**Product**
A construction kit that builds a robot for panorama pictures. It turns a compact camera in steps and presses the camera's own shutter button.

**Who and why**
Hobby builders who buy from our web shop. They want full-circle pictures without wiring or altering the camera, and reuse the pieces afterwards.

**What it must do**
- Eight pictures per turn: each 45° step within 1 s and 2° of its place
- Turn endlessly one way, with nothing to unwind
- Press the button with 6 N through 1.8 mm
- Start by hand at the robot
- Drive three motors and read four sensors in later builds

**Camera**
- 108 x 77 x 48 mm, 250 g, 42 mm lens tube, standard tripod socket
- Button 8 mm in diameter, 51 mm beside the lens axis, 72 mm above the underside, 8 mm behind the front face

**Limits**
- Height 400 mm; everything within a 300 mm circle
- 1.3 kg with camera and cells
- Stands on a 5° slope at any pan angle
- Dry, indoor use
- 9 V from AA cells (IEC LR6), changed without tools
- USB type B for loading programs

**Fits what owners have**
- 8 mm grid; 4.9 mm pin holes with recesses 6.2 mm wide and 0.8 mm deep; beams 7.4 mm wide
- Cross axles 4.8 mm across, with 1.85 mm arms

**Shipping and returns**
- Boxed kit survives a 1 m drop
- Built, repaired and taken apart by hand

**Business**
- 100,000 kits a year
- Price 250 euros; factory cost below 80 euros
- The maker has a toolroom, milling, turning, presses and plastics moulding. Suppliers cover die casting, extrusion, rubber, springs, gears, circuit boards, motors and packaging.

## Design

**What the turn and the press ask for**
At the mass limit, about 1.2 kg turns. On a dry plastic ring of 24 mm radius, with a friction coefficient of 0.3, that takes 0.3 x 1.2 x 9.81 x 0.024 = 0.085 N m. A 45° step in 1 s, half speeding up and half braking, adds about 0.013 N m and peaks at 90°/s. So the pan axis needs 0.1 N m. The shutter needs 6 N, placed accurately on an 8 mm button.

**Cables that never wind up**
A controller on the base would be the stablest choice, but its cables would twist with every turn. I put controller, cells, both motors and start switch on the turning tower. The base keeps a toothed ring, a frame of beams and four feet.

Beside the camera, a 0.3 kg controller would sit about 90 mm off the axis and shift the tower's centre of mass by nearly 30 mm, outside the bearing. Under the camera it stays near the axis and acts as part of the column. This costs height: the camera deck is 197 mm above the table and the upper crank axis 345 mm.

**A bearing from two mouldings**
The tower could sit straight on a servo's hub. But the hub's 10 mm journals span only 12 mm. Their 0.15 mm play would let the tower lean 0.7°, or 2.1 mm at 170 mm height. A ball-bearing ring would be stiffer, but it works against the cost aim.

I use two snapped halves with a 45 mm plain race, PA6 below and acetal above. The tower's weight keeps them seated. Four hooks, each 10 mm wide, catch under six race pads. A window under each pad lets the mould form the ledge without stripping it.

**A pinion that walks round the ring**
The pan servo carries a 16-tooth pinion, which walks round the fixed 56-tooth ring. The 3.5:1 ratio gives 0.17 x 3.5 x 0.9 = 0.54 N m against the 0.1 needed, and 291°/s unloaded. One encoder count is 1° at the hub and 0.29° at the tower. Steps go one way only, which keeps the backlash on one side.

On the 8 mm grid the servo sits 32 by 16 mm from the axis, a distance of 35.78 mm. Standard module 1 gears want 36 mm, so both gears have a negative profile shift.

The pinion hangs 12 mm below the hub with no outer bearing. At rated torque the tooth force is about 23 N, and the acetal cross axle sees 23 x 12 / 7.7 = 36 MPa. With the tower blocked and the hub at 0.4 N m, this reaches about 84 MPa, above acetal's yield of about 65, and can bend the axle. The pan port's current limit must come down, worked out with the axle's twist added.

**One servo, made twice**
At its hub, each servo needs at most about 0.05 N m: 0.1 / (3.5 x 0.9) = 0.03 for the pan, 0.034 for the shutter at 6 N, and 12.9 N x 3.9 mm = 0.05 where the mast is stiffest. Both axes therefore share one design and one set of moulds. A bought 9 V motor gives 4.5 mN m; through 48:1 that is 0.216 N m before losses, and I rate the hub at 0.17.

The gears are moulded and greased, and all but the motor's pinion and the output gear run on 2 mm steel pins. Most are acetal or PA6. The second gear, with the most loaded teeth, is glass-filled PA6. A 12-slot wheel turns 15 times per hub turn, and counting both edges gives 15 x 12 x 2 = 360 counts.

**Pressing straight down**
A finger hung from one crank pin would swing. I tie two crank discs, 40 mm apart, with an upright rod, so the finger stays vertical. A second rod sits on the opposite holes. The discs are 24-tooth gears, too far apart to mesh.

The pins stand 5.66 mm from the axis, so 6 N needs at most 0.034 N m. The finger starts 2.5 mm above the button and has it down after 4.3 mm. Its sideways movement is 1.8 mm, which keeps it on the button.

The motor alone could push with 30 N at rated torque and 70 N when blocked, enough to harm a camera. The pinned mast acts as the spring: I estimate 0.37 mm of give per newton. The stroke ends at 8.1 mm, where the encoder stops the crank at 92°. The two rods would meet at 93°. The model's mast is rigid, so there the crank ends at 48°, with the button just down.

**Holding the camera**
A tripod screw would hold best, but it needs a metal screw and a plate that serve no other build. Beams form a cage instead. Two pins in front and two posts behind leave the camera 0.25 mm of play from front to back, and it lifts out upwards once the mast is off.

The front diagonal spans 72 by 32 mm, or 78.8 mm. An ordinary 11-hole beam is 80 mm between end holes and would force the posts apart, so the diagonal has its own hole spacing.

**Beams, pins and old pieces**
At this volume injection moulding suits nearly everything structural. Beams are ABS, from two-plate moulds with draft from the middle plane. Pockets between the holes leave a 3 mm web. Pins, axles and the connectors with pins of their own are acetal, for their snaps and press fits.

With the old beam width and recess, the wall beside each hole would be only 0.55 mm. A 7.7 mm beam and a 5.7 mm recess give 0.95 mm. The price is that old pins with wider collars won't seat.

**Feet that don't roll**
Four wheels lie flat as feet, at 112 by 144 mm centres. With a friction coefficient of 0.5, the rubber holds 10.3 N x 0.5 x 0.091 m = 0.47 N m against the turning reaction of 0.1 N m. Bare plastic at 0.25 would hold half. The rims are ABS and the tyres pressed natural rubber.

**Control and cabling**
Six AA cells in series give 9 V. Their contacts are stamped phosphor bronze. The controller has three motor sockets, four sensor sockets, USB, a display, a speaker and silicone keys. Three flat six-wire cables with modular plugs serve the two servos and the start switch, and all ride on the tower. Motors, sockets, plugs, display, speaker, steel pins, screws and labels are bought.

**Building, shipping and cell changes**
The robot ships as loose pieces with closed servos, controller and switch; a built tower with its slender mast would travel badly. The owner builds the base, snaps on the lowest frame, then adds the pan servo, crossed layers, controller, deck, cage and mast. The camera drops in before the mast goes on, and the front diagonal and rear rail go on last.

To change cells, the owner unplugs the cables to the lower tower and pulls the controller off four pins, one end at a time. I estimate 35 N. The deck, mast and camera come off with it, which is awkward.

**Check against the brief**
- Step time: met by calculation, with 0.54 N m against 0.1 and 291°/s against 90. Placing within 2°: to be tested; the count is 0.29°.
- Endless turning: met; no cable crosses the joint.
- Button: met by estimate. The stroke covers the 1.8 mm travel and leaves the mast 3.8 mm to give. An ordinary four-hole axle as the finger would leave only 2.3 mm and reach 4.8 N at the soft end. So the finger is 1.5 mm longer, an axle length of its own, in orange to tell it from the others. That gives 4.8 x 3.8 / 2.3 = 7.9 N at the soft end, where 6 N takes 6 x 3.8 / 7.9 = 2.9 mm and leaves 0.9 mm for play. The narrower beams asked for below will take their share too, and the stiff end reaches 12.9 N. The finger's force therefore has to be measured with those beams, and the camera's button tested at 12.9 N.
- Hand start, three motors, four sensors, USB and 9 V: provided for; the boards' chips and switches aren't modelled. Three motors at 0.7 A each would just pass the supply's 2 A, so they can't all run at full load together. This is open: the fuse and the cells' 2 A plug must be uprated, or the buyer asked about part load.
- Camera fit: not shown; the tolerances of camera and cage have to be worked out against the 0.25 mm of play. No alterations: met, as it only stands in the cage.
- Height: met, 361 mm of 400. Circle: met, about 240 mm of 300. Mass: met by estimate, 1.05 kg of 1.3.
- Slope: met by estimate. Even with the centre of mass at lens height, 5° shifts it 20 mm. The tower's own offset from the pan axis adds less than 10 mm, and the feet allow 56 mm. At the bearing, 51 mm up, the same sum gives 15 + 10 = 25 mm against a radius of 24 mm, so there the hooks may have to help. Using up their 0.25 mm of lift leans the tower about 1 mm further, to 2 mm past the edge, and they then hold about 12 x 2 / 40 = 0.6 N.
- Dry indoor use: met; there are no seals.
- Tool-free building and cell changes: met by estimate, at about 15 N per pin end. Repair by hand: met only by swapping whole units; opening a servo or the controller takes a screwdriver. The buyer has to be asked whether that will do, or snaps must replace the screws. Taking apart: met by estimate for the pins; the turntable's hooks catch on flat faces and still need a release.
- Old pieces: the 8 mm grid, 4.9 mm pin holes and 4.8 by 1.85 mm axles are met. Recess and beam width are missed. Beams must go back to 7.4 mm and recesses to 6.2 by 0.8 mm, with the pins' collars and lips to match. The shallower recess leaves the lips 0.1 mm less length, so their ramps and the 15 N per pin end have to be worked out again. A moulding trial has to show that the 0.55 mm wall fills and holds.
- 1 m drop: to be tested; the box isn't in the model yet and must be designed first.
- Volume: served by moulding. Cost: not costed yet, and a costing against 80 euros must precede release; the shared servo, plain turntable, beam cage and repeated connectors serve it.

Three weaknesses lie outside the targets. The lens front is 19.5 mm beside the pan axis and 18 mm ahead of it. Near objects will therefore shift between pictures. The front diagonal covers most of the camera's viewfinder and part of its flash, and a rear post covers part of its screen. Both points are still to be put to the buyer. Lifting the robot by one post may pull a pin out at the post's foot. The robot could then drop, and any tie to the deck would hang on upright pins too. A label that the owner sticks on each post, and the building guide, therefore say to lift it by the base, whose beams are pinned across the pull. A lift by one post has to be tested; if a joint lets go, it needs a pin across the pull, and level holes to take it.

The old beam and recess sizes aren't in the model that follows yet. I hold back its release for them, because the beam size shapes nearly every mould. Two tests must come first too: the lift by one post, as a falling robot could hurt someone, and the finger's force, which decides whether the camera fires.

design.py (build123d, millimetres) builds the pieces and their assembly, and ends with product, the parts list, where each made piece names the folder of its shop programs. Its other words: bodies: what moves as one, the first standing still; joins: how the copies of a body hold; joints: a tree, each at 0 in the pose drawn; stops: copies that meet at the end of a range; loops: pins that close a linkage; couples: gears, screws, belts and cables; followers: pushed along until they touch; springs: their two ends; cables: drawn only; order: each copy with the way it comes from, and how far; show: about six seconds of the product at work; bends: pressed aside as the other moves; yearly: how many are made in a year; spec: the ratings, loads, sizes and flows of such a product; drives: what moves each axis; tools: tool points with their payload; tolerances: datums, sizes and fits that matter, by piece. Part 1 of 3:

FILE: design.py
"""Panorama robot of construction-kit beams: a geared turntable pans the tower, a crank presses the camera's shutter button."""
import math
from collections import defaultdict
from contextlib import contextmanager
from functools import cache

from build123d import *


# ---------------------------------------------------------------- the kit's standard sizes
PITCH = 8
BEAM_W, BEAM_T = 7.7, 7.8
DRAFT = 0.7
HOLE_D, RECESS_D, RECESS_H = 4.9, 5.7, 0.9
POCKET_WAIST, POCKET_W, POCKET_H = 0.55, 5.6, 2.4  # coring between the holes
PIN_D, PIN_BORE = 4.8, 3.1
RIB_GRIP, RIB_R = 0.08, 0.7  # a friction pin's four ribs are so much larger than the kit's hole
COLLAR_D, LIP_D, LIP_W = 5.5, 5.3, 4.7
SLIT_W, SLIT_Z, SLIT_BRIDGE = 1.1, 1.7, 0.9  # the halves give 0.2 at 2% strain
AXLE_D, AXLE_ARM = 4.8, 1.85  # the kit's cross axle
CROSS_GRIP = 0.09  # its hole grips the four tips, and drives by the flanks
END_PLAY = 0.1
SLEEVE_D = 7.4
BEND_ANGLE = math.degrees(math.atan2(4, 3))
DIAGONAL_RUN, DIAGONAL_RISE = 9, 4  # holes between the diagonal's two pins
FINGER_EXTRA = 1.5  # the shutter finger is so much longer than a four-hole axle

# ---------------------------------------------------------------- gears, turntable, feet
KIT_MODULE, KIT_BACKLASH, KIT_FACE = 1, 0.15, 3.7
PINION_TEETH, CRANK_TEETH, RING_TEETH, INNER_TEETH = 16, 24, 56, 24
CRANK_HOLE = 4  # the crank gear's four pin holes stand this far off both centre lines
KNOB_D, KNOB_R = 6, 8.9
RACE_D, RACE_PLAY, RACE_LIFT, RACE_BEAD = 45, 0.15, 0.25, 0.5  # the turntable's plain bearing; its nylon race opens by 0.3 in room air
RACE_PADS, PAD_SWEEP, WINDOW_R = 6, 36, 20  # the race is a ring of pads, each over a window in the floor
RACE_HOOKS, RACE_HOOK_W, RACE_SLIT = 4, 10, 1.4  # hooks slit from the skirt carry the bead; each spans the gap between two pads
FLOOR_Z, SKIRT_Z, BEAD_Z, RING_Z0, RING_Z1, TABLE_H = 6.2, 8.5, 10.8, 12.5, 18, 3 * PITCH  # heights above the lower lugs' holes
SKIRT_R = (RACE_D - RACE_PLAY) / 2
SKIRT_SIDE = [(SKIRT_R, RING_Z1), (SKIRT_R - 0.08, BEAD_Z), (SKIRT_R - 0.6, SKIRT_Z)]
RIM_D, RIM_W, RIM_WALL, RIDGE_D, RIDGE_W, HUB_W, SPOKES = 30.4, 20, 1.4, 33, 9, 16, 6
TYRE_D, TYRE_W, TREAD, TREAD_BLOCKS = 56, 26, 1.8, 16
TYRE_SEAT_D = RIM_D - 0.8  # the tyre is stretched onto its rim

RIGHT, BACK, UP = Vector(1, 0, 0), Vector(0, 1, 0), Vector(0, 0, 1)
LEFT, FRONT, DOWN = -RIGHT, -BACK, -UP
ALONG_X, ALONG_Y = Rotation(0, 90, 0), Rotation(-90, 0, 0)  # turn a feature's z axis


def pose(point, z=UP, x=None):
    """A place at the point with these axes."""
    return Location(Plane(point, x_dir=x or (BACK if abs(z.X) > 0.5 else RIGHT), z_dir=z))


def polar(radius, angle):
    return Vector(radius * math.cos(math.radians(angle)), radius * math.sin(math.radians(angle)))


def turned(points):
    """A solid of revolution about z, from (radius, z) corners."""
    with BuildPart() as solid:
        with BuildSketch(Plane.XZ):
            Polygon(*points, align=None)
        revolve(axis=Axis.Z)
    return solid.part


def outline(corners):
    """A flat shape from (x, y) or (x, y, radius) corners."""
    clockwise = sum(a[0] * b[1] - a[1] * b[0] for a, b in zip(corners, corners[1:] + corners[:1])) < 0
    with BuildSketch() as shape:
        Polygon(*[corner[:2] for corner in (corners[::-1] if clockwise else corners)], align=None)
        for x, y, radius in [corner for corner in corners if len(corner) == 3]:
            fillet(shape.vertices().sort_by_distance((x, y, 0))[0], radius)
    return shape.sketch.face()


def drafted(face, z0, z1, draft=DRAFT):
    """A flat shape drawn from z0 to z1, narrowing toward z1."""
    with BuildPart() as solid:
        extrude(face, amount=abs(z1 - z0), taper=draft)
    return Pos(0, 0, z0) * (solid.part if z1 > z0 else solid.part.mirror(Plane.XY))


def waisted(face, height, draft=DRAFT):
    """A flat shape with draft both ways from its middle plane."""
    with BuildPart() as solid:
        add(drafted(face, 0, height / 2, draft))
        mirror(about=Plane.XY)
    return solid.part


def flared(face, z0, z1):
    """Two cores that widen from +z0 and -z0 toward the faces."""
    with BuildPart() as solid:
        add(drafted(face, z0, z1, -0.55))
        mirror(about=Plane.XY)
    return solid.part


def domed(face, z0, z1, radius):
    """A drafted shape whose upper edge is rounded."""
    with BuildPart() as solid:
        add(drafted(face, z0, z1))
        fillet(solid.faces().sort_by(Axis.Z)[-1].edges(), radius)
    return solid.part


def along_x(face, x0, x1):
    """A shape in (y, z), drawn along x."""
    with BuildPart() as solid:
        extrude(Plane.YZ.offset(x0) * face, amount=x1 - x0)
    return solid.part


def along_y(face, y0, y1):
    """A shape in (x, z), drawn along y."""
    with BuildPart() as solid:
        extrude(Plane.XZ.offset(-y1) * face, amount=y1 - y0)
    return solid.part


def post(diameter, z0, z1, draft=DRAFT):
    """A round boss or core pin, of that diameter at z0 and narrower toward z1."""
    return turned([(0, z0), (diameter / 2, z0), (diameter / 2 - abs(z1 - z0) * math.tan(math.radians(draft)), z1), (0, z1)])


def peg(diameter, z0, z1, lead=0.3):
    """A straight peg from z0, with a lead-in at z1."""
    return turned([(0, z0), (diameter / 2, z0), (diameter / 2, z1 - math.copysign(lead, z1 - z0)), (diameter / 2 - lead, z1), (0, z1)])


def oblong(x0, x1, y0, y1, radius=None):
    return outline([(x, y, radius) if radius else (x, y) for x, y in ((x0, y0), (x1, y0), (x1, y1), (x0, y1))])


def block(x0, x1, y0, y1, z0, z1):
    return Solid.make_box(x1 - x0, y1 - y0, z1 - z0, Plane((x0, y0, z0)))


def disc(diameter, at=(0, 0)):
    return Face(Wire.make_circle(diameter / 2, Plane(Vector(at))))


def stadium(start, end, width=BEAM_W):
    start, end = Vector(start), Vector(end)
    with BuildSketch() as shape:
        SlotCenterPoint((start + end) / 2, end, width)
    return shape.sketch.face()


def cross(diameter, arm):
    with BuildSketch() as shape:
        Rectangle(diameter + 1, arm)
        Rectangle(arm, diameter + 1)
        Circle(diameter / 2, mode=Mode.INTERSECT)
    return shape.sketch.face()


def teeth(module, count, shift=0.0, backlash=KIT_BACKLASH, addendum=1.0):
    """A 20 degree involute gear's outline with fully rounded roots, and a tooth on +x."""
    pressure = math.radians(20)
    pitch = module * count / 2
    base, tip, root = pitch * math.cos(pressure), pitch + module * (addendum + shift), pitch - module * (1.25 - shift)
    involute = lambda angle: math.tan(angle) - angle
    thick = module * (math.pi / 2 + 2 * shift * math.tan(pressure)) - backlash / 2
    half = lambda r: math.degrees(thick / 2 / pitch + involute(pressure) - involute(math.acos(min(base / r, 1))))
    foot, step = max(base, root + 0.4 * module), 360 / count
    flank = [foot, foot + 0.4 * (tip - foot), tip]
    edges = []
    for at in (n * step for n in range(count)):
        edges += [Edge.make_three_point_arc(*[polar(r, at + side * half(r)) for r in flank]) for side in (-1, 1)]
        edges.append(Edge.make_line(polar(tip, at - half(tip)), polar(tip, at + half(tip))))
        edges.append(Edge.make_three_point_arc(polar(foot, at + half(foot)), polar(root, at + step / 2), polar(foot, at + step - half(foot))))
    face = Face(Wire(edges))
    return face if face.normal_at().Z > 0 else -face


def meshing(turn, count, toward, mate):
    """The turn of a gear of `mate` teeth that stands in direction `toward` from one of `count` teeth at `turn`."""
    return toward + 180 + 180 / mate - (turn - toward) * count / mate


@cache
def pin_hole():
    """The kit's pin hole along z, with a recess at both mouths."""
    mouth, floor = BEAM_T / 2 + 0.2, BEAM_T / 2 - RECESS_H
    flare = HOLE_D / 2 + floor * math.tan(math.radians(DRAFT))
    half = [(flare, floor), (RECESS_D / 2 - 0.015, floor), (RECESS_D / 2, mouth), (0, mouth)]
    return turned([(r, -z) for r, z in half[::-1]] + [(HOLE_D / 2, 0)] + half)


@cache
def side_pin_hole():
    """A pin hole that a slide forms from +z. Its far recess runs out toward +x, so that the mould can leave it"""
    mouth, floor = BEAM_T / 2 + 0.2, BEAM_T / 2 - RECESS_H
    with BuildPart() as hole:
        add([post(HOLE_D + 0.115, floor, -floor, 0.55), post(RECESS_D, mouth, floor)])
        extrude(Plane.XY.offset(-mouth) * stadium((0, 0), (PITCH / 2, 0), RECESS_D), amount=mouth - floor)
    return hole.part


@cache
def cross_hole(length=PITCH):
    with BuildPart() as hole:
        extrude(cross(AXLE_D - CROSS_GRIP, AXLE_ARM), amount=length / 2, both=True)
    return hole.part


@cache
def eased_cross_hole(length=PITCH):
    """A cross hole that grips in its middle and has draft toward both mouths."""
    with BuildPart() as hole:
        add([cross_hole(length), flared(cross(AXLE_D + 0.1, AXLE_ARM + 0.1), 2.5, length / 2)])
    return hole.part


@cache
def coring(span=PITCH):
    """The pockets in both faces of a beam, between a hole at the origin and the next one along x."""
    mouth, floor = BEAM_T / 2 + 0.1, BEAM_T / 2 - POCKET_H
    with BuildPart() as pockets:
        add(drafted(oblong(0, span, -POCKET_W / 2, POCKET_W / 2), mouth, floor))
        with Locations((0, 0), (span, 0)):
            add(post(PITCH - POCKET_WAIST - (span < PITCH) * 0.1, mouth, floor, -DRAFT), mode=Mode.SUBTRACT)
        mirror(about=Plane.XY)
    return pockets.part


def bored(solid, holes, at=Location(), crossed=()):
    """The solid with a row of kit holes and the coring between them. crossed: {number of a hole for an axle: its turn}."""
    with BuildPart() as part:
        add(solid)
        cuts = [at * Location(hole, (0, 0, crossed[n])) * eased_cross_hole() if n in crossed else at * Location(hole) * pin_hole() for n, hole in enumerate(holes)]
        for start, end in zip(holes, holes[1:]):
            run = Vector(end) - Vector(start)
            cuts.append(at * Location(start, (0, 0, math.degrees(math.atan2(run.Y, run.X)))) * coring(round(run.length, 3)))
        add(cuts, mode=Mode.SUBTRACT)
    return part.part


# ================================================================ beams
def row(count, pitch=PITCH):
    return [(n * pitch, 0, 0) for n in range(count)]


L_2X4 = [(0, PITCH, 0), *row(4)]
L_3X5 = [(0, 2 * PITCH, 0), (0, PITCH, 0), *row(5)]
BENT_3X7 = [tuple(polar(n * PITCH, 180 - BEND_ANGLE)) for n in (2, 1)] + row(7)
DOUBLE_BENT = [(-2 * PITCH, n * PITCH, 0) for n in (4, 3, 2)] + row(7)
DIAGONAL = row(11, PITCH * math.hypot(DIAGONAL_RUN, DIAGONAL_RISE) / 10)


def beam(holes, bends=(), crossed=()):
    corners = [holes[0], *[holes[n] for n in bends], holes[-1]]
    with BuildPart() as bar:
        for start, end in zip(corners, corners[1:]):
            add(waisted(stadium(start, end), BEAM_T))
    return bored(bar.part, holes, crossed=crossed)


def make_beam_3():
    return beam(row(3))


def make_beam_5():
    return beam(row(5))


def make_beam_7():
    return beam(row(7))


def make_beam_9():
    return beam(row(9))


def make_beam_11():
    return beam(row(11))


def make_beam_13():
    return beam(row(13))


def make_beam_15():
    return beam(row(15))


def make_cage_diagonal():
    return beam(DIAGONAL)


def make_l_beam_2x4():
    return beam(L_2X4, bends=[1], crossed={4: 0})


def make_l_beam_3x5():
    return beam(L_3X5, bends=[2])


def make_bent_beam():
    return beam(BENT_3X7, bends=[2], crossed={0: -BEND_ANGLE, 8: 0})


def make_double_bent_beam():
    return beam(DOUBLE_BENT, bends=[2, 3], crossed={0: 0, 9: 0})


def make_lift_label():
    """Printed film that says to lift the robot by its base. It lies on a beam's side at +y, over the ridge that the draft leaves."""
    film, half, ridge = 0.1, 3.4, BEAM_W / 2
    edge = ridge - half * math.tan(math.radians(DRAFT))
    return along_x(outline([(edge, -half), (ridge, 0), (edge, half), (edge + film, half), (ridge + film, 0), (edge + film, -half)]), 4, 44)


# ================================================================ pins, axles and connectors
@cache
def pin_end(holes=1, ribbed=False, root=0.0):
    """Half a collar on z = 0 and a hollow, slit shank for so many holes.

    A lip at the tip snaps into the last far recess. It is oval, so that it passes the hole when the slit closes.
    Its ramps of 32 and 35 degrees let it in and out again with about 15 N. Ribs take up the play, and grip in every hole.
    """
    tip, shank, oval = holes * PITCH - 1.5 * END_PLAY, PIN_D / 2, (LIP_D - LIP_W) / 2
    slits = [(SLIT_Z + n * PITCH, min(tip, SLIT_Z + (n + 1) * PITCH - SLIT_BRIDGE)) for n in range(holes)]
    with BuildPart() as lip:
        add(turned([(0, -1.1), (2.3, -1.1), (LIP_D / 2, -0.6), (LIP_D / 2, -0.55), (2.3, 0), (0, 0)]))
        extrude(stadium((-oval, 0), (oval, 0), LIP_W), amount=-2, mode=Mode.INTERSECT)
    with BuildPart() as end:
        add(turned([(0, -root), (COLLAR_D / 2, -root), (COLLAR_D / 2, RECESS_H), (shank, RECESS_H), (shank, tip - 0.3), (shank - 0.3, tip), (0, tip)]))
        with Locations((0, 0, tip)):
            add(lip.part)
        if ribbed:
            with PolarLocations((HOLE_D + RIB_GRIP) / 2 - RIB_R, 4, 45):
                add(post(2 * RIB_R, RECESS_H, tip - 0.6, 0))
        add(post(PIN_BORE, -root, tip, 0), mode=Mode.SUBTRACT)
        add([block(-SLIT_W / 2, SLIT_W / 2, -PITCH, PITCH, *slit) for slit in slits], mode=Mode.SUBTRACT)
    return end.part


def pin(holes, ribbed):
    with BuildPart() as part:
        add(pin_end(holes, ribbed))
        add(pin_end(1, ribbed), rotation=(180, 0, 0))
    return part.part


def make_friction_pin():
    return pin(1, ribbed=True)


def make_long_pin():
    return pin(2, ribbed=True)


def make_crank_pin():
    return pin(1, ribbed=False)


def axle(holes, start=END_PLAY):
    """A cross axle along z from the origin, with lead-in at both ends."""
    end, lead = holes * PITCH - END_PLAY, 0.6
    with BuildPart() as part:
        extrude(cross(AXLE_D + 1, AXLE_ARM), amount=holes * PITCH)
        add(turned([(0, start), (AXLE_D / 2 - lead, start), (AXLE_D / 2, start + lead), (AXLE_D / 2, end - lead), (AXLE_D / 2 - lead, end), (0, end)]), mode=Mode.INTERSECT)
    return part.part


def make_axle_2():
    return axle(2)


def make_axle_3():
    return axle(3)


def make_axle_4():
    return axle(4)


def make_axle_6():
    return axle(6)


def make_finger():
    """The extra length leaves the mast enough give to build up the button's force."""
    return axle(4 + FINGER_EXTRA / PITCH)


def make_axle_pin():
    """A friction pin toward +z, and one hole's length of axle toward -z, whose whole cross runs into the solid collar."""
    with BuildPart() as part:
        add(axle(1, start=-RECESS_H), rotation=(180, 0, 0))
        add(post(COLLAR_D, 0, RECESS_H, 0))
        add(pin_end(1, ribbed=True))
    return part.part


def make_bush():
    flange, waist, end = SLEEVE_D / 2, 3.3, BEAM_T / 2
    with BuildPart() as part:
        add(turned([(0, -end), (flange, -end), (flange, 1.2 - end), (waist, 1.5 - end), (waist, end - 1.5), (flange, end - 1.2), (flange, end), (0, end)]))
        add(cross_hole(), mode=Mode.SUBTRACT)
        add(along_y(stadium((0, -1.6), (0, 1.6), SLIT_W), -flange, flange), mode=Mode.SUBTRACT)  # lets the waist spring
    return part.part


def connector_leg(inner):
    """Three holes long on x: holes along y at the ends and along z between them. inner: its upper face at the middle hole."""
    with BuildPart() as pockets:
        add(ALONG_Y * Pos(-PITCH, 0) * coring(2 * PITCH))
        Cylinder(3.5, PITCH, mode=Mode.SUBTRACT)
        add(block(-PITCH, PITCH, -PITCH, PITCH, inner - 1, PITCH), mode=Mode.SUBTRACT)
    with BuildPart() as leg:
        add(ALONG_Y * waisted(stadium((-PITCH, 0), (PITCH, 0)), BEAM_T))
        if inner < BEAM_W / 2:
            add(block(-PITCH, PITCH, -PITCH, PITCH, inner, PITCH), mode=Mode.SUBTRACT)
            with Locations((-PITCH, 0), (PITCH, 0)):
                add(ALONG_Y * waisted(disc(BEAM_W), BEAM_T))
        add(pockets.part, mode=Mode.SUBTRACT)
        add(pin_hole(), mode=Mode.SUBTRACT)
    return leg.part


def make_straight_connector():
    with BuildPart() as part:
        add(connector_leg(BEAM_W / 2))
        with Locations((-PITCH, 0), (PITCH, 0)):
            for flip in (0, 180):
                add(Rotation(flip, 0, 0) * Pos(0, 0, PITCH / 2) * pin_end(root=1.4))
            add(ALONG_Y * pin_hole(), mode=Mode.SUBTRACT)
    return part.part


def make_corner_connector():
    """Legs along +x and +z, with two pins on the outside of each."""
    with BuildPart() as part:
        for leg in (Pos(PITCH, 0, 0), Pos(0, 0, PITCH) * ALONG_X):
            add(leg * connector_leg(BEAM_T / 2 - RECESS_H))
            for x in (-PITCH, PITCH):
                add(leg * Pos(x, 0, -PITCH / 2) * Rotation(180, 0, 0) * pin_end(root=1.4))
        with Locations((0, 0, 0), (2 * PITCH, 0, 0), (0, 0, 2 * PITCH)):
            add(ALONG_Y * pin_hole(), mode=Mode.SUBTRACT)
    return part.part


def angle_connector(*angles):
    """A pin hole along z, and a sleeve for an axle at each angle."""
    with BuildPart() as part:
        add(waisted(disc(BEAM_W), BEAM_T))
        for angle in angles:
            sleeve = Rotation(0, 0, angle) * ALONG_X
            add(sleeve * post(SLEEVE_D, 0, 1.5 * PITCH - END_PLAY, 0))
            add(sleeve * Pos(0, 0, PITCH) * cross_hole(), mode=Mode.SUBTRACT)
        add(pin_hole(), mode=Mode.SUBTRACT)
    return part.part


def make_end_connector():
    return angle_connector(0)


def make_elbow_connector():
    return angle_connector(0, 90)


def make_rod_connector():
    return angle_connector(0, 180)


# ================================================================ kit gears, turntable and feet
def make_pan_pinion():
    with BuildPart() as part:
        extrude(teeth(KIT_MODULE, PINION_TEETH, -0.1), amount=KIT_FACE / 2, both=True)
        add(waisted(disc(SLEEVE_D), BEAM_T))
        with PolarLocations(4.6, 4, 45):
            Cylinder(1.1, BEAM_T, mode=Mode.SUBTRACT)
        add(cross_hole(), mode=Mode.SUBTRACT)
    return part.part


def make_crank_gear():
    with BuildPart() as part:
        extrude(teeth(KIT_MODULE, CRANK_TEETH), amount=KIT_FACE / 2, both=True)
        for side in (-1, 1):
            add(post(19, side * KIT_FACE / 2, side * 0.7), mode=Mode.SUBTRACT)
        add(waisted(disc(SLEEVE_D), BEAM_T))
        with GridLocations(2 * CRANK_HOLE, 2 * CRANK_HOLE, 2, 2):
            add(waisted(disc(BEAM_W), BEAM_T))
            add(pin_hole(), mode=Mode.SUBTRACT)
        add(cross_hole(), mode=Mode.SUBTRACT)
    return part.part


def make_knob_wheel():
    with BuildPart() as knob:
        add(waisted(disc(KNOB_D), KNOB_D))
        fillet([edge for edge in knob.edges().filter_by(GeomType.CIRCLE) if abs(edge.center().Z) > 1], 1.8)
    with BuildPart() as part:
        add(waisted(disc(SLEEVE_D), BEAM_T))
        add(waisted(cross(2 * KNOB_R, 3), 3.2))
        with PolarLocations(KNOB_R, 4):
            add(knob.part)
        add(eased_cross_hole(), mode=Mode.SUBTRACT)
    return part.part


def turntable_lug(toward, height):
    """Three holes along x, in a row along y, with a foot toward +z or -z. Its outer face is +x."""
    span, foot, tip = PITCH + BEAM_W / 2, toward * height, -toward * BEAM_W / 2
    with BuildPart() as lug:
        add(drafted(oblong(-BEAM_T / 2 - 0.05, BEAM_T / 2 + 0.05, -span, span), foot, tip))
        add(along_x(outline([(-span, foot), (-span, tip, 3.8), (span, tip, 3.8), (span, foot)]), -PITCH, PITCH), mode=Mode.INTERSECT)
        for y in (-PITCH, 0, PITCH):
            add(pose((0, y, 0), RIGHT, toward * DOWN) * side_pin_hole(), mode=Mode.SUBTRACT)
        for y in (-PITCH, 0):
            add(pose((0, y, 0), RIGHT) * coring().split(Plane.XY), mode=Mode.SUBTRACT)
    return lug.part


def wedge(radius, sweep):
    """A triangle from the origin, about +x."""
    return outline([(0, 0), tuple(polar(radius, -sweep / 2))[:2], tuple(polar(radius, sweep / 2))[:2]])


def race_windows():
    """Through these the mould reaches the underside of the race's pads."""
    ledge = BEAD_Z + RACE_LIFT
    with BuildPart() as windows:
        with PolarLocations(0, RACE_PADS):
            add(drafted(wedge(RACE_D, PAD_SWEEP + 4), FLOOR_Z, ledge, 3))
        add(turned([(WINDOW_R, FLOOR_Z), (RACE_D / 2 + RACE_BEAD + 0.25, FLOOR_Z), (RACE_D / 2 + RACE_BEAD + 0.2, ledge), (WINDOW_R + 0.35, ledge)]), mode=Mode.INTERSECT)
    return windows.part


def make_turntable_base():
    """The toothed half, with its lugs' holes on z = 0."""
    race, floor, ledge = RACE_D / 2, FLOOR_Z + 1.8, BEAD_Z + RACE_LIFT
    with BuildPart() as pads:
        with PolarLocations(0, RACE_PADS):
            add(drafted(wedge(RACE_D, PAD_SWEEP), ledge, RING_Z1))
        add(turned([(race - 0.05, ledge), (race + 1.5, ledge), (race + 1.5, RING_Z1), (race + 0.5, RING_Z1), (race + 0.03, RING_Z1 - 0.8)]), mode=Mode.INTERSECT)
    with BuildPart() as part:
        with Locations((0, 0, RING_Z0)):
            add(extrude(teeth(KIT_MODULE, RING_TEETH, -0.25), amount=RING_Z1 - RING_Z0, mode=Mode.PRIVATE))
        add(post(RACE_D + 5, RING_Z0, FLOOR_Z))
        add([post(RACE_D + 2 * RACE_BEAD + 0.45, RING_Z1, floor), race_windows()], mode=Mode.SUBTRACT)
        add(pads.part)
        with PolarLocations(PITCH, 2):
            add(turntable_lug(1, FLOOR_Z + 0.8))
            add(drafted(oblong(-2.6, 2.6, -10.5, 10.5, 1), floor, PITCH / 2), mode=Mode.SUBTRACT)
        add(drafted(stadium((0, -10), (0, 10), 7), floor, 0), mode=Mode.SUBTRACT)
    return part.part


def make_turntable_top():
    """The turning half: its deck slides on the ring, and the hooks of its skirt snap under the race."""
    deck, bore, side = TABLE_H - PITCH / 2 - 0.2, 14.2, RACE_HOOK_W / 2
    with BuildPart() as beads:
        with PolarLocations(0, RACE_HOOKS):
            add(block(0, RACE_D, -side - RACE_SLIT / 2, side + RACE_SLIT / 2, SKIRT_Z, BEAD_Z))
        add(turned([(SKIRT_R - 1, BEAD_Z), (SKIRT_R + RACE_BEAD, BEAD_Z), (SKIRT_R + RACE_BEAD, BEAD_Z - 0.5), SKIRT_SIDE[-1]]), mode=Mode.INTERSECT)
    with BuildPart() as part:
        add(turned([(0, deck), (SKIRT_R + 2.5, deck), (SKIRT_R + 2.5, RING_Z1), *SKIRT_SIDE, (SKIRT_R - 1.6, SKIRT_Z), (SKIRT_R - 1.75, RING_Z1), (bore + 0.1, RING_Z1), (bore, RING_Z0), (0, RING_Z0)]))
        add(beads.part)
        with PolarLocations(SKIRT_R, RACE_HOOKS):
            add([drafted(oblong(-4, 1, y, y + RACE_SLIT), SKIRT_Z, RING_Z1) for y in (side, -side - RACE_SLIT)], mode=Mode.SUBTRACT)
        with PolarLocations(2 * PITCH, 2, 90):
            add(Pos(0, 0, TABLE_H) * turntable_lug(-1, TABLE_H - deck + 0.8))
        extrude(teeth(KIT_MODULE, INNER_TEETH, 0, -KIT_BACKLASH, 0.9), amount=deck, mode=Mode.SUBTRACT)
    return part.part


def make_rim():
    edge, ridge = RIM_W / 2, RIDGE_W / 2
    with BuildPart() as part:
        add(turned([(0, 0), (RIDGE_D / 2, 0), (RIDGE_D / 2 - 0.1, ridge - 0.6), (RIM_D / 2, ridge), (RIM_D / 2 - 0.07, edge), (RIM_D / 2 - RIM_WALL, edge), (RIM_D / 2 - RIM_WALL - 0.16, 0.8), (0, 0.8)]))
        with PolarLocations(0, SPOKES):
            add(drafted(oblong(0, RIM_D / 2 - 0.8, -0.65, 0.65), 0, HUB_W / 2 - 1.5))
        add(post(SLEEVE_D + 0.2, 0, HUB_W / 2))
        mirror(about=Plane.XY)
        add(eased_cross_hole(HUB_W), mode=Mode.SUBTRACT)
    return part.part


def tyre_solid(inset):
    """The tyre's outer form, less so much at the crown."""
    crown, side, bead = TYRE_D / 2 - inset, TYRE_W / 2, TYRE_SEAT_D / 2
    with BuildPart() as solid:
        with BuildSketch(Plane.XZ):
            with BuildLine():
                ThreePointArc((crown - 2.2, -8.6), (crown, 0), (crown - 2.2, 8.6))
                for s in (-1, 1):
                    ThreePointArc((crown - 2.2, s * 8.6), (23.2 - 0.7 * inset, s * (11.8 - 0.4 * inset)), (19.5, s * side))
                    Polyline((19.5, s * side), (17.6, s * side), (bead, s * (RIM_W / 2 + 1)))
                Line((bead, -RIM_W / 2 - 1), (bead, RIM_W / 2 + 1))
            make_face()
        revolve(axis=Axis.Z)
    return solid.part


def make_tyre():
    """A hollow balloon tyre. The fingers of its centre band and the shoulder blocks are staggered from side to side."""
    crown, bead, seat, sweep = TYRE_D / 2 - TREAD, TYRE_SEAT_D / 2, RIDGE_W / 2 + 0.1, 170 / TREAD_BLOCKS
    with BuildPart() as tread:
        add(tyre_solid(0))
        for s in (-1, 1):
            add(post(TYRE_D + 1, s * 5.8, s * 7.4, 0), mode=Mode.SUBTRACT)
            with PolarLocations(0, TREAD_BLOCKS, s * 90 / TREAD_BLOCKS):
                add(drafted(wedge(TYRE_D, sweep), s * 2.2, s * TYRE_W, 0), mode=Mode.SUBTRACT)
    with BuildPart() as part:
        add([tyre_solid(TREAD), tread.part])
        with BuildSketch(Plane.XZ):
            with BuildLine():
                ThreePointArc((crown - 3.5, -7.9), (crown - 1.5, 0), (crown - 3.5, 7.9))
                for s in (-1, 1):
                    ThreePointArc((crown - 3.5, s * 7.9), (20.6, s * 10.4), (bead + 2.2, s * 10.8))
                    Polyline((bead + 2.2, s * 10.8), (bead + 2.2, s * seat), (bead - 1, s * seat))
                Line((bead - 1, -seat), (bead - 1, seat))
            make_face()
        revolve(axis=Axis.Z, mode=Mode.SUBTRACT)
    return part.part

# ================================================================ servo: hub on the z axis, x toward the socket, twin lugs at +y
WALL, PEG_D, PEG_PLAY = 1.5, 2, 0.15  # pegs only locate
NOSE_R, NOSE_H, ARM_H, CASE_H, BULGE_H = 12, 6, 8, 12, 19.8  # half widths of its four steps
BULGE_R, MOTOR_AT = 16.8, Vector(64.3, -15)
TWIN_LUG, SINGLE_LUG = Vector(7 * PITCH, PITCH), Vector(PITCH, -2 * PITCH)  # their first holes
SERVO_SCREWS = [(11.7, 9.3), (11.7, -9.3), (43.2, 9.3), (44.7, -15.6), (76, 0.7)]
SERVO_BOSS_D, SERVO_SCREW_Z = 5.4, 2
BAND_X, BAND_Y, BACK_X, BAND_H = 53, -20, 85, 10.4  # where the end piece takes over from the shells
BAND_RIB_D, BAND_RIB_PITCH = 1.8, 2.8
END_PEGS = [(76.5, -28.9), (81.6, -2.2)]
SOCKET_W, SOCKET_H, SOCKET_L = 13, 11, 13
SERVO_SOCKET_Y, SERVO_BOARD_X, SMALL_BOARD_T = -20.8, 82.4, 1.0
ENCODER_BOARD_PLACE = pose((SERVO_BOARD_X + SMALL_BOARD_T, SERVO_SOCKET_Y, 0), LEFT, UP)
SERVO_SOCKET_PLACE = pose((SERVO_BOARD_X + SMALL_BOARD_T + SOCKET_L, SERVO_SOCKET_Y, 0), FRONT, RIGHT)
JOURNAL_D, JOURNAL_PLAY, HUB_SQUARE, HUB_GRIP, HUB_D = 10, 0.15, 7, 0.08, 24
MOTOR_D, MOTOR_Z0, MOTOR_Z1, MOTOR_SHAFT_D, MOTOR_FLAT = 24, -18.3, 1.8, 2, 0.75
PINION_GRIP = 0.015  # the flat takes the torque, and the pinion is captive under the encoder wheel
MOTOR_RIB_TURN, MOTOR_HOLE_R = 100, 8.5  # its two mounting holes lie in line with the first rib
GEAR_PIN_D, GEAR_BORE_D, GEAR_PIN_L, SHORT_PIN_L, GEAR_ROOM = 2, 2.1, 14, 10, 5
PRESSED_PIN_D, SLIP_PIN_D, LEAD_IN = GEAR_PIN_D - 0.03, GEAR_PIN_D + 0.1, 0.3  # the pins' holes in lid and case
THRUST_Z = MOTOR_Z1 + 0.1  # the two gears over the motor run with a collar on its end face
FINE_BACKLASH, GEAR_SLEEVE_D, IDLER_HUB_D = 0.08, 3.8, 5.6
# The train from the hub back to the motor, 48:1. Teeth, pins, collars and journals get 0.3 g of PTFE grease for plastics before the case is shut.
# Each rim: (module, teeth, shift, z0, z1)
OUTPUT_RIM = (0.9, 20, 0.1, -4.3, 4.3)
IDLER_RIM = (0.9, 13, 0.3, 0.5, 4.3)
THIRD_PINION, THIRD_WHEEL = (0.9, 10, 0.3, 0.3, 4.85), (0.7, 20, 0.15, -2.7, 0.3)
SECOND_PINION, SECOND_WHEEL = (0.7, 10, 0.35, -2.95, 0.3), (0.6, 27, -0.3, -4.85, -2.95)
FIRST_PINION, FIRST_WHEEL = (0.6, 9, 0.4, -4.85, 2.6), (0.4, 40, -0.35, 2.6, 4.85)
MOTOR_IDLER_RIM = (0.4, 30, -0.35, 2.2, 4.85)
MOTOR_PINION = (0.4, 10, 0.35, 2.1, 4.8)
ENCODER_RIM = (0.4, 32, -0.35, 2.2, 5.2)
ENCODER_D, ENCODER_T, ENCODER_SLOTS, SHORT_BOSS_Z = 17, 1, 12, 6.6
SLEEVE_Z, SHORT_SLEEVE_Z, GATE_SUNK = GEAR_ROOM - 0.15, SHORT_BOSS_Z - 0.2, 0.05  # the gears' thrust faces


def centres(a, b):
    """Centre distance of two rims."""
    return a[0] * ((a[1] + b[1]) / 2 + 0.9 * (a[2] + b[2]))


def between(a, to_a, b, to_b):
    """The point at these distances from a and b, left of the line from a to b."""
    span = (b - a).length
    return a + polar(to_a, bearing(a, b) + math.degrees(math.acos((to_a**2 + span**2 - to_b**2) / (2 * to_a * span))))


def bearing(a, b):
    return math.degrees(math.atan2(b.Y - a.Y, b.X - a.X))


IDLER_AT = polar(centres(OUTPUT_RIM, IDLER_RIM), 0)
THIRD_AT = IDLER_AT + polar(centres(IDLER_RIM, THIRD_PINION), 0)
MOTOR_IDLER_AT = MOTOR_AT + polar(centres(MOTOR_PINION, MOTOR_IDLER_RIM), 172)
FIRST_AT = MOTOR_IDLER_AT + polar(centres(MOTOR_IDLER_RIM, FIRST_WHEEL), 137)
SECOND_AT = between(THIRD_AT, centres(THIRD_WHEEL, SECOND_PINION), FIRST_AT, centres(SECOND_WHEEL, FIRST_PINION))
ENCODER_AT = MOTOR_AT + polar(centres(MOTOR_PINION, ENCODER_RIM), 40)
GEAR_PINS = [IDLER_AT, THIRD_AT, SECOND_AT, FIRST_AT]  # pressed into the lid, and borne by the case too
SHORT_PINS = [MOTOR_IDLER_AT, ENCODER_AT]  # over the motor, held in the lid alone


def arm_outline(inset=0.0):
    nose = NOSE_R - inset
    with BuildSketch() as shape:
        Circle(nose)
        add(outline([(0, -nose), (58, -nose), (58, -2.3 - 1.46 * inset), (44.5 - 0.43 * inset, nose), (0, nose)]))
    return shape.sketch.face()


def belly_outline(inset=0.0):
    shift = 1.47 * inset
    return outline([(33.4 + shift, -9.5), (52 + shift, -26.6), (58, -20), (58, -9.5)])


def case_outline(inset=0.0):
    top, bottom, back = 3.6 - inset, -32.4 + inset, BACK_X - inset
    return outline([(26.4 + 2.14 * inset, top, 8.3 - inset), (56.6 + 0.47 * inset, bottom, 17 - inset), (74 - 0.2 * inset, bottom, 8), (back, -27.6 + 0.65 * inset), (back, -2 - 0.4 * inset), (80 - 0.45 * inset, top)])


def end_piece_zone(play=0.0):
    return outline([(BAND_X + play, BAND_Y - play), (BAND_X + play, -40), (90, -40), (90, 3.65), (80 + play, 3.65), (80 + play, BAND_Y - play)])


def twin_lug_outline():
    x0, x1, top = TWIN_LUG.X - BEAM_W / 2, TWIN_LUG.X + 2 * PITCH, TWIN_LUG.Y + BEAM_W / 2
    return outline([(x0, 2.9), (x0, top, 3.7), (x1 + 2, top, 3.7), (x1 + 7.8, 2.9)])


def single_lug_outline():
    x0, x1, bottom = SINGLE_LUG.X, SINGLE_LUG.X + 2 * PITCH + BEAM_W / 2, SINGLE_LUG.Y - BEAM_W / 2
    return outline([(x0 - 7.5, -NOSE_R - 0.15), (x0 - 2, bottom, 3.7), (x1, bottom, 3.7), (x1, -NOSE_R - 0.15)])


def tail_outline(inset=0.0):
    return oblong(BACK_X - 4, 94 - inset, -13.9 + inset, -3 - inset, 2 - inset)


@cache
def servo_room():
    """The inside of a shell that lies on z > 0."""
    with BuildPart() as room:
        add([drafted(arm_outline(WALL), 0, ARM_H - WALL), drafted(belly_outline(WALL), 0, ARM_H - WALL)])
        add(post(2 * (NOSE_R + 0.3 + WALL), ARM_H, NOSE_H - WALL, 0), mode=Mode.SUBTRACT)
        add([drafted(case_outline(WALL), 0, CASE_H - WALL), drafted(tail_outline(1.2), 0, CASE_H - WALL)])
        add(Pos(MOTOR_AT) * post(2 * (BULGE_R - WALL) - 0.2, CASE_H - WALL, BULGE_H - WALL))
        add(drafted(case_outline(-0.1), 0, BAND_H + 0.1, 0) & drafted(end_piece_zone(), 0, BAND_H + 0.1))
    return room.part


def pin_seat(diameter, mouth, floor):
    """A hole for a gear's pin, with a lead-in."""
    radius, lead = diameter / 2, math.copysign(LEAD_IN, floor - mouth)
    return turned([(0, mouth), (radius + LEAD_IN, mouth), (radius, mouth + lead), (radius, floor), (0, floor)])


def servo_half(seat_d):
    """What both shells have in common, on z > 0."""
    with BuildPart() as half:
        add([domed(arm_outline(), 0, ARM_H, 1.9), domed(belly_outline(), 0, ARM_H, 1.9)])
        add(post(2 * NOSE_R + 0.6, ARM_H, NOSE_H), mode=Mode.SUBTRACT)
        add([domed(case_outline(), 0, CASE_H, 1), domed(tail_outline(), 0, CASE_H, 1), domed(disc(2 * BULGE_R, MOTOR_AT), CASE_H - 1.2, BULGE_H, 1.2)])
        add(bored(drafted(twin_lug_outline(), PITCH - BEAM_T / 2, CASE_H - 0.1), row(3), Pos(TWIN_LUG.X, TWIN_LUG.Y, PITCH)))
        add(servo_room(), mode=Mode.SUBTRACT)
        add(pin_seat(JOURNAL_D + JOURNAL_PLAY, NOSE_H - WALL, ARM_H), mode=Mode.SUBTRACT)
        for centre in GEAR_PINS:
            with Locations(centre):
                add(post(4.4, servo_boss(centre.X) - 1, GEAR_ROOM))
                add([post(IDLER_HUB_D + 0.6, 0, GEAR_ROOM, 0), pin_seat(seat_d, GEAR_ROOM, GEAR_PIN_L / 2 + 0.1)], mode=Mode.SUBTRACT)
        add(drafted(oblong(SERVO_BOARD_X - 1.85, SERVO_BOARD_X - 0.05, -25, -20), CASE_H - 1, 7.8))  # backs the board against the plug's push
    return half.part


def servo_boss(x):
    """Height of the shell's face over a boss at x."""
    return ARM_H if x < 44 else CASE_H


def make_servo_lid():
    """The shell that the works are built in, and that the screws enter by. It carries the single lug."""
    with BuildPart() as part:
        add(servo_half(PRESSED_PIN_D))
        add(bored(waisted(single_lug_outline(), BEAM_T), row(3), Pos(SINGLE_LUG)))
        add(block(2, SINGLE_LUG.X + 2 * PITCH + 3, -NOSE_R - 0.6, -NOSE_R + 0.8, 0, 2.8))
        for x, y in SERVO_SCREWS:
            with Locations((x, y)):
                add(post(SERVO_BOSS_D, servo_boss(x) - 1, 0))
                add([post(3.6, CASE_H + 0.1, SERVO_SCREW_Z, 0.55), post(1.9, 0, SERVO_SCREW_Z, 0)], mode=Mode.SUBTRACT)
        with Locations(*SHORT_PINS):
            add(post(4.6, BULGE_H - 1, SHORT_BOSS_Z))
            add(pin_seat(PRESSED_PIN_D, SHORT_BOSS_Z, THRUST_Z + 0.1 + SHORT_PIN_L), mode=Mode.SUBTRACT)
        with BuildPart():  # three ribs centre the motor and hold it down, and a peg takes its torque
            with Locations(MOTOR_AT):
                with PolarLocations(0, 3, MOTOR_RIB_TURN):
                    for reach, foot in ((MOTOR_D / 2 + 2, -1.5), (BULGE_R - 0.7, CASE_H - 1)):
                        add(drafted(oblong(MOTOR_D / 2 - 1.5, reach, -0.75, 0.75), BULGE_H - 1, foot, 0.55))
                add(post(MOTOR_D + 0.05, MOTOR_Z1 + 0.05, -2, -DRAFT), mode=Mode.SUBTRACT)
                with PolarLocations(MOTOR_HOLE_R, 1, MOTOR_RIB_TURN + 180):
                    add([post(3.4, BULGE_H - 1, MOTOR_Z1 + 0.05), peg(PEG_D, MOTOR_Z1 + 0.1, 0.1)])
    return part.part


def make_servo_case():
    """The shell that shuts the servo and grips the motor, on z < 0."""
    with BuildPart() as half:
        add(servo_half(SLIP_PIN_D))
        with Locations(*END_PEGS):
            add(peg(PEG_D - PEG_PLAY, CASE_H - 1, BAND_H - 2.6))
        for x, y in SERVO_SCREWS:
            with Locations((x, y)):
                add(post(3.9, servo_boss(x) - 1, 0))
                add(post(1.4, 0, ARM_H - WALL, 0.55), mode=Mode.SUBTRACT)
        with Locations(MOTOR_AT):
            with PolarLocations(0, 3, MOTOR_RIB_TURN):  # ribs that grip the motor
                add(drafted(oblong(MOTOR_D / 2 - 0.05, BULGE_R - 0.7, -0.6, 0.6), BULGE_H - 1, CASE_H + 1, 0.55))
    with BuildPart() as part:
        add(half.part.mirror(Plane.XY))
    return part.part


def end_piece_room():
    return drafted(case_outline(WALL - 0.13), BAND_H, 0)


def band_ribs():
    """Nine ribs, evenly spaced along the band."""
    [band] = Wire.combine((case_outline(0.25).outer_wire() & oblong(BAND_X + 1, BACK_X - 1, -40, BAND_Y)).edges())
    ends = sorted((0, 1), key=lambda end: band.position_at(end).X)
    return [band.position_at(abs(ends[0] - n * BAND_RIB_PITCH / band.length)) for n in range(9)]


def make_servo_end_piece():
    """The ribbed band round the motor, the back wall and the socket's housing."""
    y0, y1 = SERVO_SOCKET_Y - SOCKET_H / 2, SERVO_SOCKET_Y + SOCKET_H / 2
    with BuildPart() as part:
        add(drafted(case_outline(), 0, BAND_H))
        with Locations(*band_ribs()):
            add(post(BAND_RIB_D, 0, BAND_H))
        add(end_piece_room(), mode=Mode.SUBTRACT)
        add(drafted(end_piece_zone(0.15), 0, BAND_H), mode=Mode.INTERSECT)
        with Locations(*END_PEGS):
            add(post(4.1, 0, BAND_H))
        mirror(about=Plane.XY)
        with Locations(*END_PEGS):
            add(post(PEG_D, -BAND_H, 2.9 - BAND_H, 0), mode=Mode.SUBTRACT)
        add(waisted(oblong(BACK_X - 1, SERVO_BOARD_X + SMALL_BOARD_T + SOCKET_L, y0 - 1.25, y1 + 1.25), SOCKET_W + 2.6))
        add(Pos(0, SERVO_SOCKET_Y) * ALONG_X * drafted(oblong(-SOCKET_W / 2 - 0.12, SOCKET_W / 2 + 0.12, -SOCKET_H / 2 - 0.12, SOCKET_H / 2 + 0.12), 96.5, 83), mode=Mode.SUBTRACT)
    return part.part


def make_servo_hub():
    """One of the hub's two faces: a cross hole, and four pin holes on a raised cross with a pocket in each arm."""
    # The pin holes, which this robot doesn't use, are blind, and too shallow for a pin to latch
    inner, outer = NOSE_H + 0.2, CASE_H - 0.1
    with BuildPart() as part:
        add(turned([(0, inner), (HUB_D / 2, inner), (HUB_D / 2 - 0.05, outer - 1.7), (HUB_D / 2 - 0.9, outer - 0.8), (0, outer - 0.8)]))
        with BuildSketch(Plane.XY.offset(outer)):
            add(cross(2 * PITCH, 6.4))
            with PolarLocations(PITCH, 4):
                Circle(3.6)
        extrude(amount=-2.8)
        with PolarLocations(PITCH, 4):
            add([post(HOLE_D + 0.1, outer, inner + 1.3), post(5.3, outer, outer - RECESS_H)], mode=Mode.SUBTRACT)
        with PolarLocations(0, 4):
            add(drafted(oblong(3.25, 4.55, -1.2, 1.2), outer, outer - 2), mode=Mode.SUBTRACT)
        with PolarLocations(8.3, 4, 45):
            add(post(4.6, inner, outer - 2.2), mode=Mode.SUBTRACT)
        add(block(-HUB_SQUARE / 2, HUB_SQUARE / 2, -HUB_SQUARE / 2, HUB_SQUARE / 2, 0, 8.9), mode=Mode.SUBTRACT)
        add(cross_hole(2 * CASE_H), mode=Mode.SUBTRACT)
    return part.part


def rim(module, count, shift, z0, z1):
    """A pinion's teeth are shortened, so that they keep a land at the tip."""
    with BuildPart() as solid:
        extrude(Plane.XY.offset(z0) * teeth(module, count, shift, FINE_BACKLASH, 0.85 if count < 15 else 1), amount=z1 - z0)
    return solid.part


def servo_gear(*rims, sleeve=(-SLEEVE_Z, SLEEVE_Z)):
    """One or two rims on a sleeve that runs on a steel pin."""
    z0, z1 = min(r[3] for r in rims), max(r[4] for r in rims)
    with BuildPart() as part:
        add([rim(*r) for r in rims])
        add([post(GEAR_SLEEVE_D, root, end) for root, end in ((z0, sleeve[0]), (z1, sleeve[1])) if abs(end - root) > 0.01])
        add(pin_seat(GEAR_BORE_D, sleeve[1], sleeve[0]), mode=Mode.SUBTRACT)
    return part.part


def make_output_gear():
    """Its journals run in the shells, and its square ends are pressed into the hub's faces."""
    with BuildPart() as part:
        add(rim(*OUTPUT_RIM))
        with PolarLocations(6.2, 8):
            add([post(1.9, side * OUTPUT_RIM[4], side * 0.8) for side in (-1, 1)], mode=Mode.SUBTRACT)
        Cylinder(JOURNAL_D / 2, 2 * NOSE_H + 0.4)
        with BuildPart() as square:
            Box(HUB_SQUARE + HUB_GRIP, HUB_SQUARE + HUB_GRIP, 17.6)
            chamfer(square.faces().filter_by(Plane.XY).edges(), 0.3)
        add(flared(cross(AXLE_D + 0.2, AXLE_ARM + 0.15), 0, CASE_H), mode=Mode.SUBTRACT)
    return part.part


def gate_hub(diameter, foot, thrust_face):
    """A land for the mould's gate round a gear's sleeve, just behind its thrust face."""
    land = thrust_face - math.copysign(GATE_SUNK, thrust_face)
    return turned([(1.6, foot), (diameter / 2, foot), (diameter / 2 - 0.05, land), (1.6, land)])


def make_idler_gear():
    with BuildPart() as part:
        add([servo_gear(IDLER_RIM), gate_hub(IDLER_HUB_D, IDLER_RIM[3], -SLEEVE_Z)])
    return part.part


def make_third_gear():
    return servo_gear(THIRD_WHEEL, THIRD_PINION)


def make_second_gear():
    return servo_gear(SECOND_WHEEL, SECOND_PINION)


def make_first_gear():
    return servo_gear(FIRST_WHEEL, FIRST_PINION)


def make_motor_idler():
    with BuildPart() as part:
        add([servo_gear(MOTOR_IDLER_RIM, sleeve=(THRUST_Z, SHORT_SLEEVE_Z)), gate_hub(8, MOTOR_IDLER_RIM[4], SHORT_SLEEVE_Z)])
    return part.part


def shaft_end(grip=0.0):
    """The motor's shaft with its flat, from the can to the pinion's face."""
    with BuildPart() as end:
        add(post(MOTOR_SHAFT_D - grip, MOTOR_Z1, MOTOR_PINION[4], 0))
        add(block(MOTOR_FLAT - grip / 2, 2, -2, 2, 0, CASE_H), mode=Mode.SUBTRACT)
    return end.part


def make_motor_pinion():
    with BuildPart() as part:
        add(rim(*MOTOR_PINION))
        add(shaft_end(PINION_GRIP), mode=Mode.SUBTRACT)
    return part.part


def make_encoder_wheel():
    with BuildPart() as part:
        add([rim(*ENCODER_RIM), post(ENCODER_D, ENCODER_RIM[4], ENCODER_RIM[4] + ENCODER_T, 0), post(GEAR_SLEEVE_D, THRUST_Z, SHORT_SLEEVE_Z, 0)])
        add(gate_hub(8, ENCODER_RIM[4], SHORT_SLEEVE_Z))
        with PolarLocations(ENCODER_D / 2, ENCODER_SLOTS):
            Box(3.4, 2, 2 * CASE_H, mode=Mode.SUBTRACT)
        add(pin_seat(GEAR_BORE_D, SHORT_SLEEVE_Z, THRUST_Z), mode=Mode.SUBTRACT)
    return part.part

def make_motor_can():
    with BuildPart() as part:
        add(turned([(0, MOTOR_Z0), (MOTOR_D / 2 - 0.6, MOTOR_Z0), (MOTOR_D / 2, MOTOR_Z0 + 0.6), (MOTOR_D / 2, MOTOR_Z1 - 0.8), (MOTOR_D / 2 - 0.8, MOTOR_Z1), (0, MOTOR_Z1)]))
        add(post(MOTOR_SHAFT_D + 0.1, MOTOR_Z0 + 1, MOTOR_Z1, 0), mode=Mode.SUBTRACT)
        add(post(15, MOTOR_Z0 + 3, MOTOR_Z1 - 3, 0), mode=Mode.SUBTRACT)
        with PolarLocations(MOTOR_HOLE_R, 2, MOTOR_RIB_TURN):
            add(post(PEG_D + 0.2, MOTOR_Z1, MOTOR_Z1 - 2, 0), mode=Mode.SUBTRACT)
    return part.part


def make_motor_rotor():
    with BuildPart() as part:
        add([post(MOTOR_SHAFT_D, MOTOR_Z0 + 1.1, MOTOR_Z1, 0), shaft_end(), post(14.4, MOTOR_Z0 + 3.1, MOTOR_Z1 - 3.1, 0)])
    return part.part


def board(face, thickness, holes=()):
    with BuildPart() as part:
        extrude(face, amount=thickness)
        for x, y, diameter in holes:
            with Locations((x, y)):
                Hole(diameter / 2)
    return part.part


ENCODER_BOARD = oblong(-9.5, 9.5, -5.6, 16, 1)  # about the socket's centre
FORK_AT = (5.7, ENCODER_AT.Y - SERVO_SOCKET_Y)
MOTOR_SOCKET_AT = (-4.5, 12)  # its mouth, which faces the open side of the lid


def make_encoder_board():
    return board(ENCODER_BOARD, SMALL_BOARD_T)


def make_optical_fork():
    with BuildPart() as part:
        Box(5, 4, 4.6, align=(Align.CENTER, Align.CENTER, Align.MIN))
        add(block(-1, 1, -2, 2, 1.2, 5), mode=Mode.SUBTRACT)
    return part.part


# ================================================================ 6P6C modular plugs and sockets: mouth at the origin, facing +x
PLUG_W, PLUG_H, PLUG_IN, PLUG_OUT = 9.65, 6.6, 10, 3
PLUG_Z, LATCH_Y, LATCH_W = -1, 2.6, 3.2  # the latch is offset
# Legs 1 to 6, staggered in two rows. Leg 1 is on the latch's side in both kinds of socket, so that one straight cable fits all
LEGS = [((2.5 - n) * 1.02, (n % 2) * 2.54) for n in range(6)]
SIDE_ENTRY_LEGS = [(row - 11.5, y, -SOCKET_H / 2) for y, row in LEGS]
TOP_ENTRY_LEGS = [(-SOCKET_L, y, -2.4 - row) for y, row in LEGS]


def make_socket():
    roof = PLUG_Z + PLUG_H / 2 + 0.05
    with BuildPart() as part:
        add(block(-SOCKET_L, 0, -SOCKET_W / 2, SOCKET_W / 2, -SOCKET_H / 2, SOCKET_H / 2))
        add(block(-PLUG_IN, 0, -PLUG_W / 2 - 0.05, PLUG_W / 2 + 0.05, PLUG_Z - PLUG_H / 2 - 0.05, roof), mode=Mode.SUBTRACT)
        for x0, x1, top in ((-PLUG_IN, -1.5, 4.7), (-1.5, 0, 4.1)):
            add(block(x0, x1, LATCH_Y - LATCH_W / 2 - 0.1, LATCH_Y + LATCH_W / 2 + 0.1, roof, top), mode=Mode.SUBTRACT)
    return part.part


def make_plug():
    top = PLUG_Z + PLUG_H / 2
    with BuildPart() as part:
        add(block(-PLUG_IN, PLUG_OUT, -PLUG_W / 2, PLUG_W / 2, PLUG_Z - PLUG_H / 2, top))
        with BuildSketch(Plane.XZ.offset(-LATCH_Y)):
            add(outline([(-9.5, top), (-8, top), (-2, 3.4), (PLUG_OUT, 3.4), (PLUG_OUT, 4.05), (-1.55, 4.05), (-1.55, 4.5), (-2.2, 4.5), (-8.5, top + 0.7)]))
        extrude(amount=LATCH_W / 2, both=True)
    return part.part


USB_SHELL_X, USB_SHELL_PITCH, USB_SHELL_D = 10.3, 12.04, 2.3  # USB type B: the holes for its shell's legs, from its mouth


def make_usb_socket():
    """USB type B."""
    with BuildPart() as part:
        add(block(-16, 0, -6, 6, -SOCKET_H / 2, SOCKET_H / 2))
        add(block(-9, 0, -4.2, 4.2, -3.9, 3.9), mode=Mode.SUBTRACT)
        add(block(-9, -0.5, -2.8, 2.8, -1.6, 1.6))
    return part.part


# ================================================================ two-way sockets and plugs of the inner leads: mouth at the origin, facing +z
JST_SH, JST_PH = (4, 2.9, 4.25, 1), (5.9, 4.5, 6, 2)  # width, thickness, depth and pitch
LEAD_WALL, LEAD_FLOOR, LEAD_OUT = 0.5, 1.2, 2


def plug_body(width, thickness, depth, grip=0.0):
    """A key on one side lets it in one way only."""
    x, y = width / 2 - LEAD_WALL + grip, thickness / 2 - LEAD_WALL + grip
    with BuildPart() as body:
        add([block(-x, x, -y, y, LEAD_FLOOR - depth, LEAD_OUT), block(-width / 6, width / 6, y, thickness / 2, LEAD_FLOOR - depth, LEAD_OUT)])
    return body.part


def lead_socket(width, thickness, depth, _pitch):
    with BuildPart() as part:
        add(block(-width / 2, width / 2, -thickness / 2, thickness / 2, -depth, 0))
        add(plug_body(width, thickness, depth), mode=Mode.SUBTRACT)
    return part.part


def lead_plug(width, thickness, depth, _pitch):
    with BuildPart() as part:
        add([plug_body(width, thickness, depth, 0.01), block(-width / 2, width / 2, -thickness / 2, thickness / 2, LEAD_OUT - 0.8, LEAD_OUT)])
    return part.part


def make_motor_socket():
    return lead_socket(*JST_SH)


def make_motor_plug():
    return lead_plug(*JST_SH)


def make_lead_socket():
    return lead_socket(*JST_PH)


def make_lead_plug():
    return lead_plug(*JST_PH)


# ================================================================ controller: origin in the middle of its underside
BRICK_X, BRICK_Y, BRICK_H, BRICK_WALL, BRICK_R = 56, 36, 41, 1.6, 4  # half length, half width
COVER_X, CAP_X, SEAM_Z, TAB_X, TAB_Z = 48, 48.1, 24, 20, 16
DECK_Z, TRAY_X, TRAY_Y, DOOR_X = 18.5, 52.5, 33, 46
DECK_TOP, ROOF_Z = DECK_Z + WALL, BRICK_H - BRICK_WALL
SIDE_HOLE_Z = 4.5 * PITCH
BAY_X, BAY_Y = 44.2, 28.5  # the battery bay
CELL_D, CELL_L, CELL_PITCH, CELLS = 14.3, 50.3, 14.6, 6  # IEC LR6
CELL_PLAY, CRADLE_Y = 0.3, 16.3
CELL_Z = WALL + CELL_PLAY + CELL_D / 2
CELL_X = [(n - (CELLS - 1) / 2) * CELL_PITCH for n in range(CELLS)]
CONTACT_T, CONTACT_R, CONTACT_BEND, CONTACT_FOOT, CONTACT_FINGER, FINGER_W, STUD_D = 0.3, 0.9, 100, 8, 9.2, 5, 2.4
LEAD_BEND, LEAD_L = 40, 3.5  # the flared tip that lets a cell in
CONTACT_Y = CELL_L / 2 + CONTACT_FINGER * math.sin(math.radians(CONTACT_BEND - 90)) - CONTACT_R * math.sin(math.radians(CONTACT_BEND))  # where its bend begins
CONTACT_ROOT, BRIDGE_FINGERS, TERMINAL_FINGERS = 1, [-CELL_PITCH / 2, CELL_PITCH / 2], [0]
STAKE_D, STAKE_H = 3.6, 0.6  # the head that is melted onto each stud
STUD_Y = CONTACT_Y - CONTACT_FOOT / 2
BRIDGES = [((CELL_X[n] + CELL_X[n + 1]) / 2, 1 if n % 2 == 0 else -1) for n in range(CELLS - 1)]
TERMINALS = [(CELL_X[0], -1), (CELL_X[-1], -1)]
LEAD_SLOT = Vector(29.5, -20)  # lets a terminal's lead through the deck
BOARD_Z, BOARD_T, BOARD_X, BOARD_Y = 22.5, 1.6, 54, 30.6
NOTCH_X, NOTCH_W, NOTCH_Y = 2 * PITCH, 8.4, 27.9  # board and deck make way for the cover's upright rows of holes
BOARD_TOP = BOARD_Z + BOARD_T
BRICK_SCREWS = [(x, y) for x in (-35.5, 37) for y in (-13, 13)]
PORTS_Y, PORT_X = [-22.5, -7.5, 7.5, 22.5], BRICK_X - 0.4
PEG_AT, HOOKS_X, HOOK_W, HOOK_OUT = (52, 33), (-33, 33), 10, 0.6
DISPLAY_X, WINDOW_L, WINDOW_W = -16, 26, 40.6
KEYS = {"Enter key": [(15, 0, 0)], "Back key": [(27, 0, 0)], "Arrow key": [(15, 13, 90), (15, -13, -90)]}
KEY_W, KEY_PROUD = 7.6, 1.6
KEY_GAP = 0.15  # between a key's nub and its switch
KEY_BODY, WEB_SPAN, WEB_T, WEB_Z = (4.1, 4.6), 1.3, 0.5, 2.6  # half sizes of a key's body, and the web that it hangs in
SWITCH_H = 1.6  # Omron B3U-1000P: 1.5 N, 0.15 mm of travel
SPEAKER_D, SPEAKER_Z = 13, 30.6
LEAD_SOCKETS = {"cells": (34, -24.5), "speaker": (25, 25.2)}
TONGUE_L, TONGUE_Y, TONGUE_Z = 1.6, 26, ROOF_Z - 1.25


def brick_section(inset=0.0, foot=SEAM_Z):
    """The section of cover and end caps across x: (y, z)."""
    side, top, lean = BRICK_Y - inset, BRICK_H - inset, (BRICK_H - foot) * math.tan(math.radians(DRAFT))
    return outline([(-side, foot), (side, foot), (side - lean, top, BRICK_R - inset), (lean - side, top, BRICK_R - inset)])


def key_outline(arrow, play=0.0):
    half = KEY_W / 2 + play
    return outline([(-half, -half - 0.6 * play, 1), (half + 1.2 * play, 0, 1), (-half, half + 0.6 * play, 1)]) if arrow else oblong(-half, half, -half, half, 1)
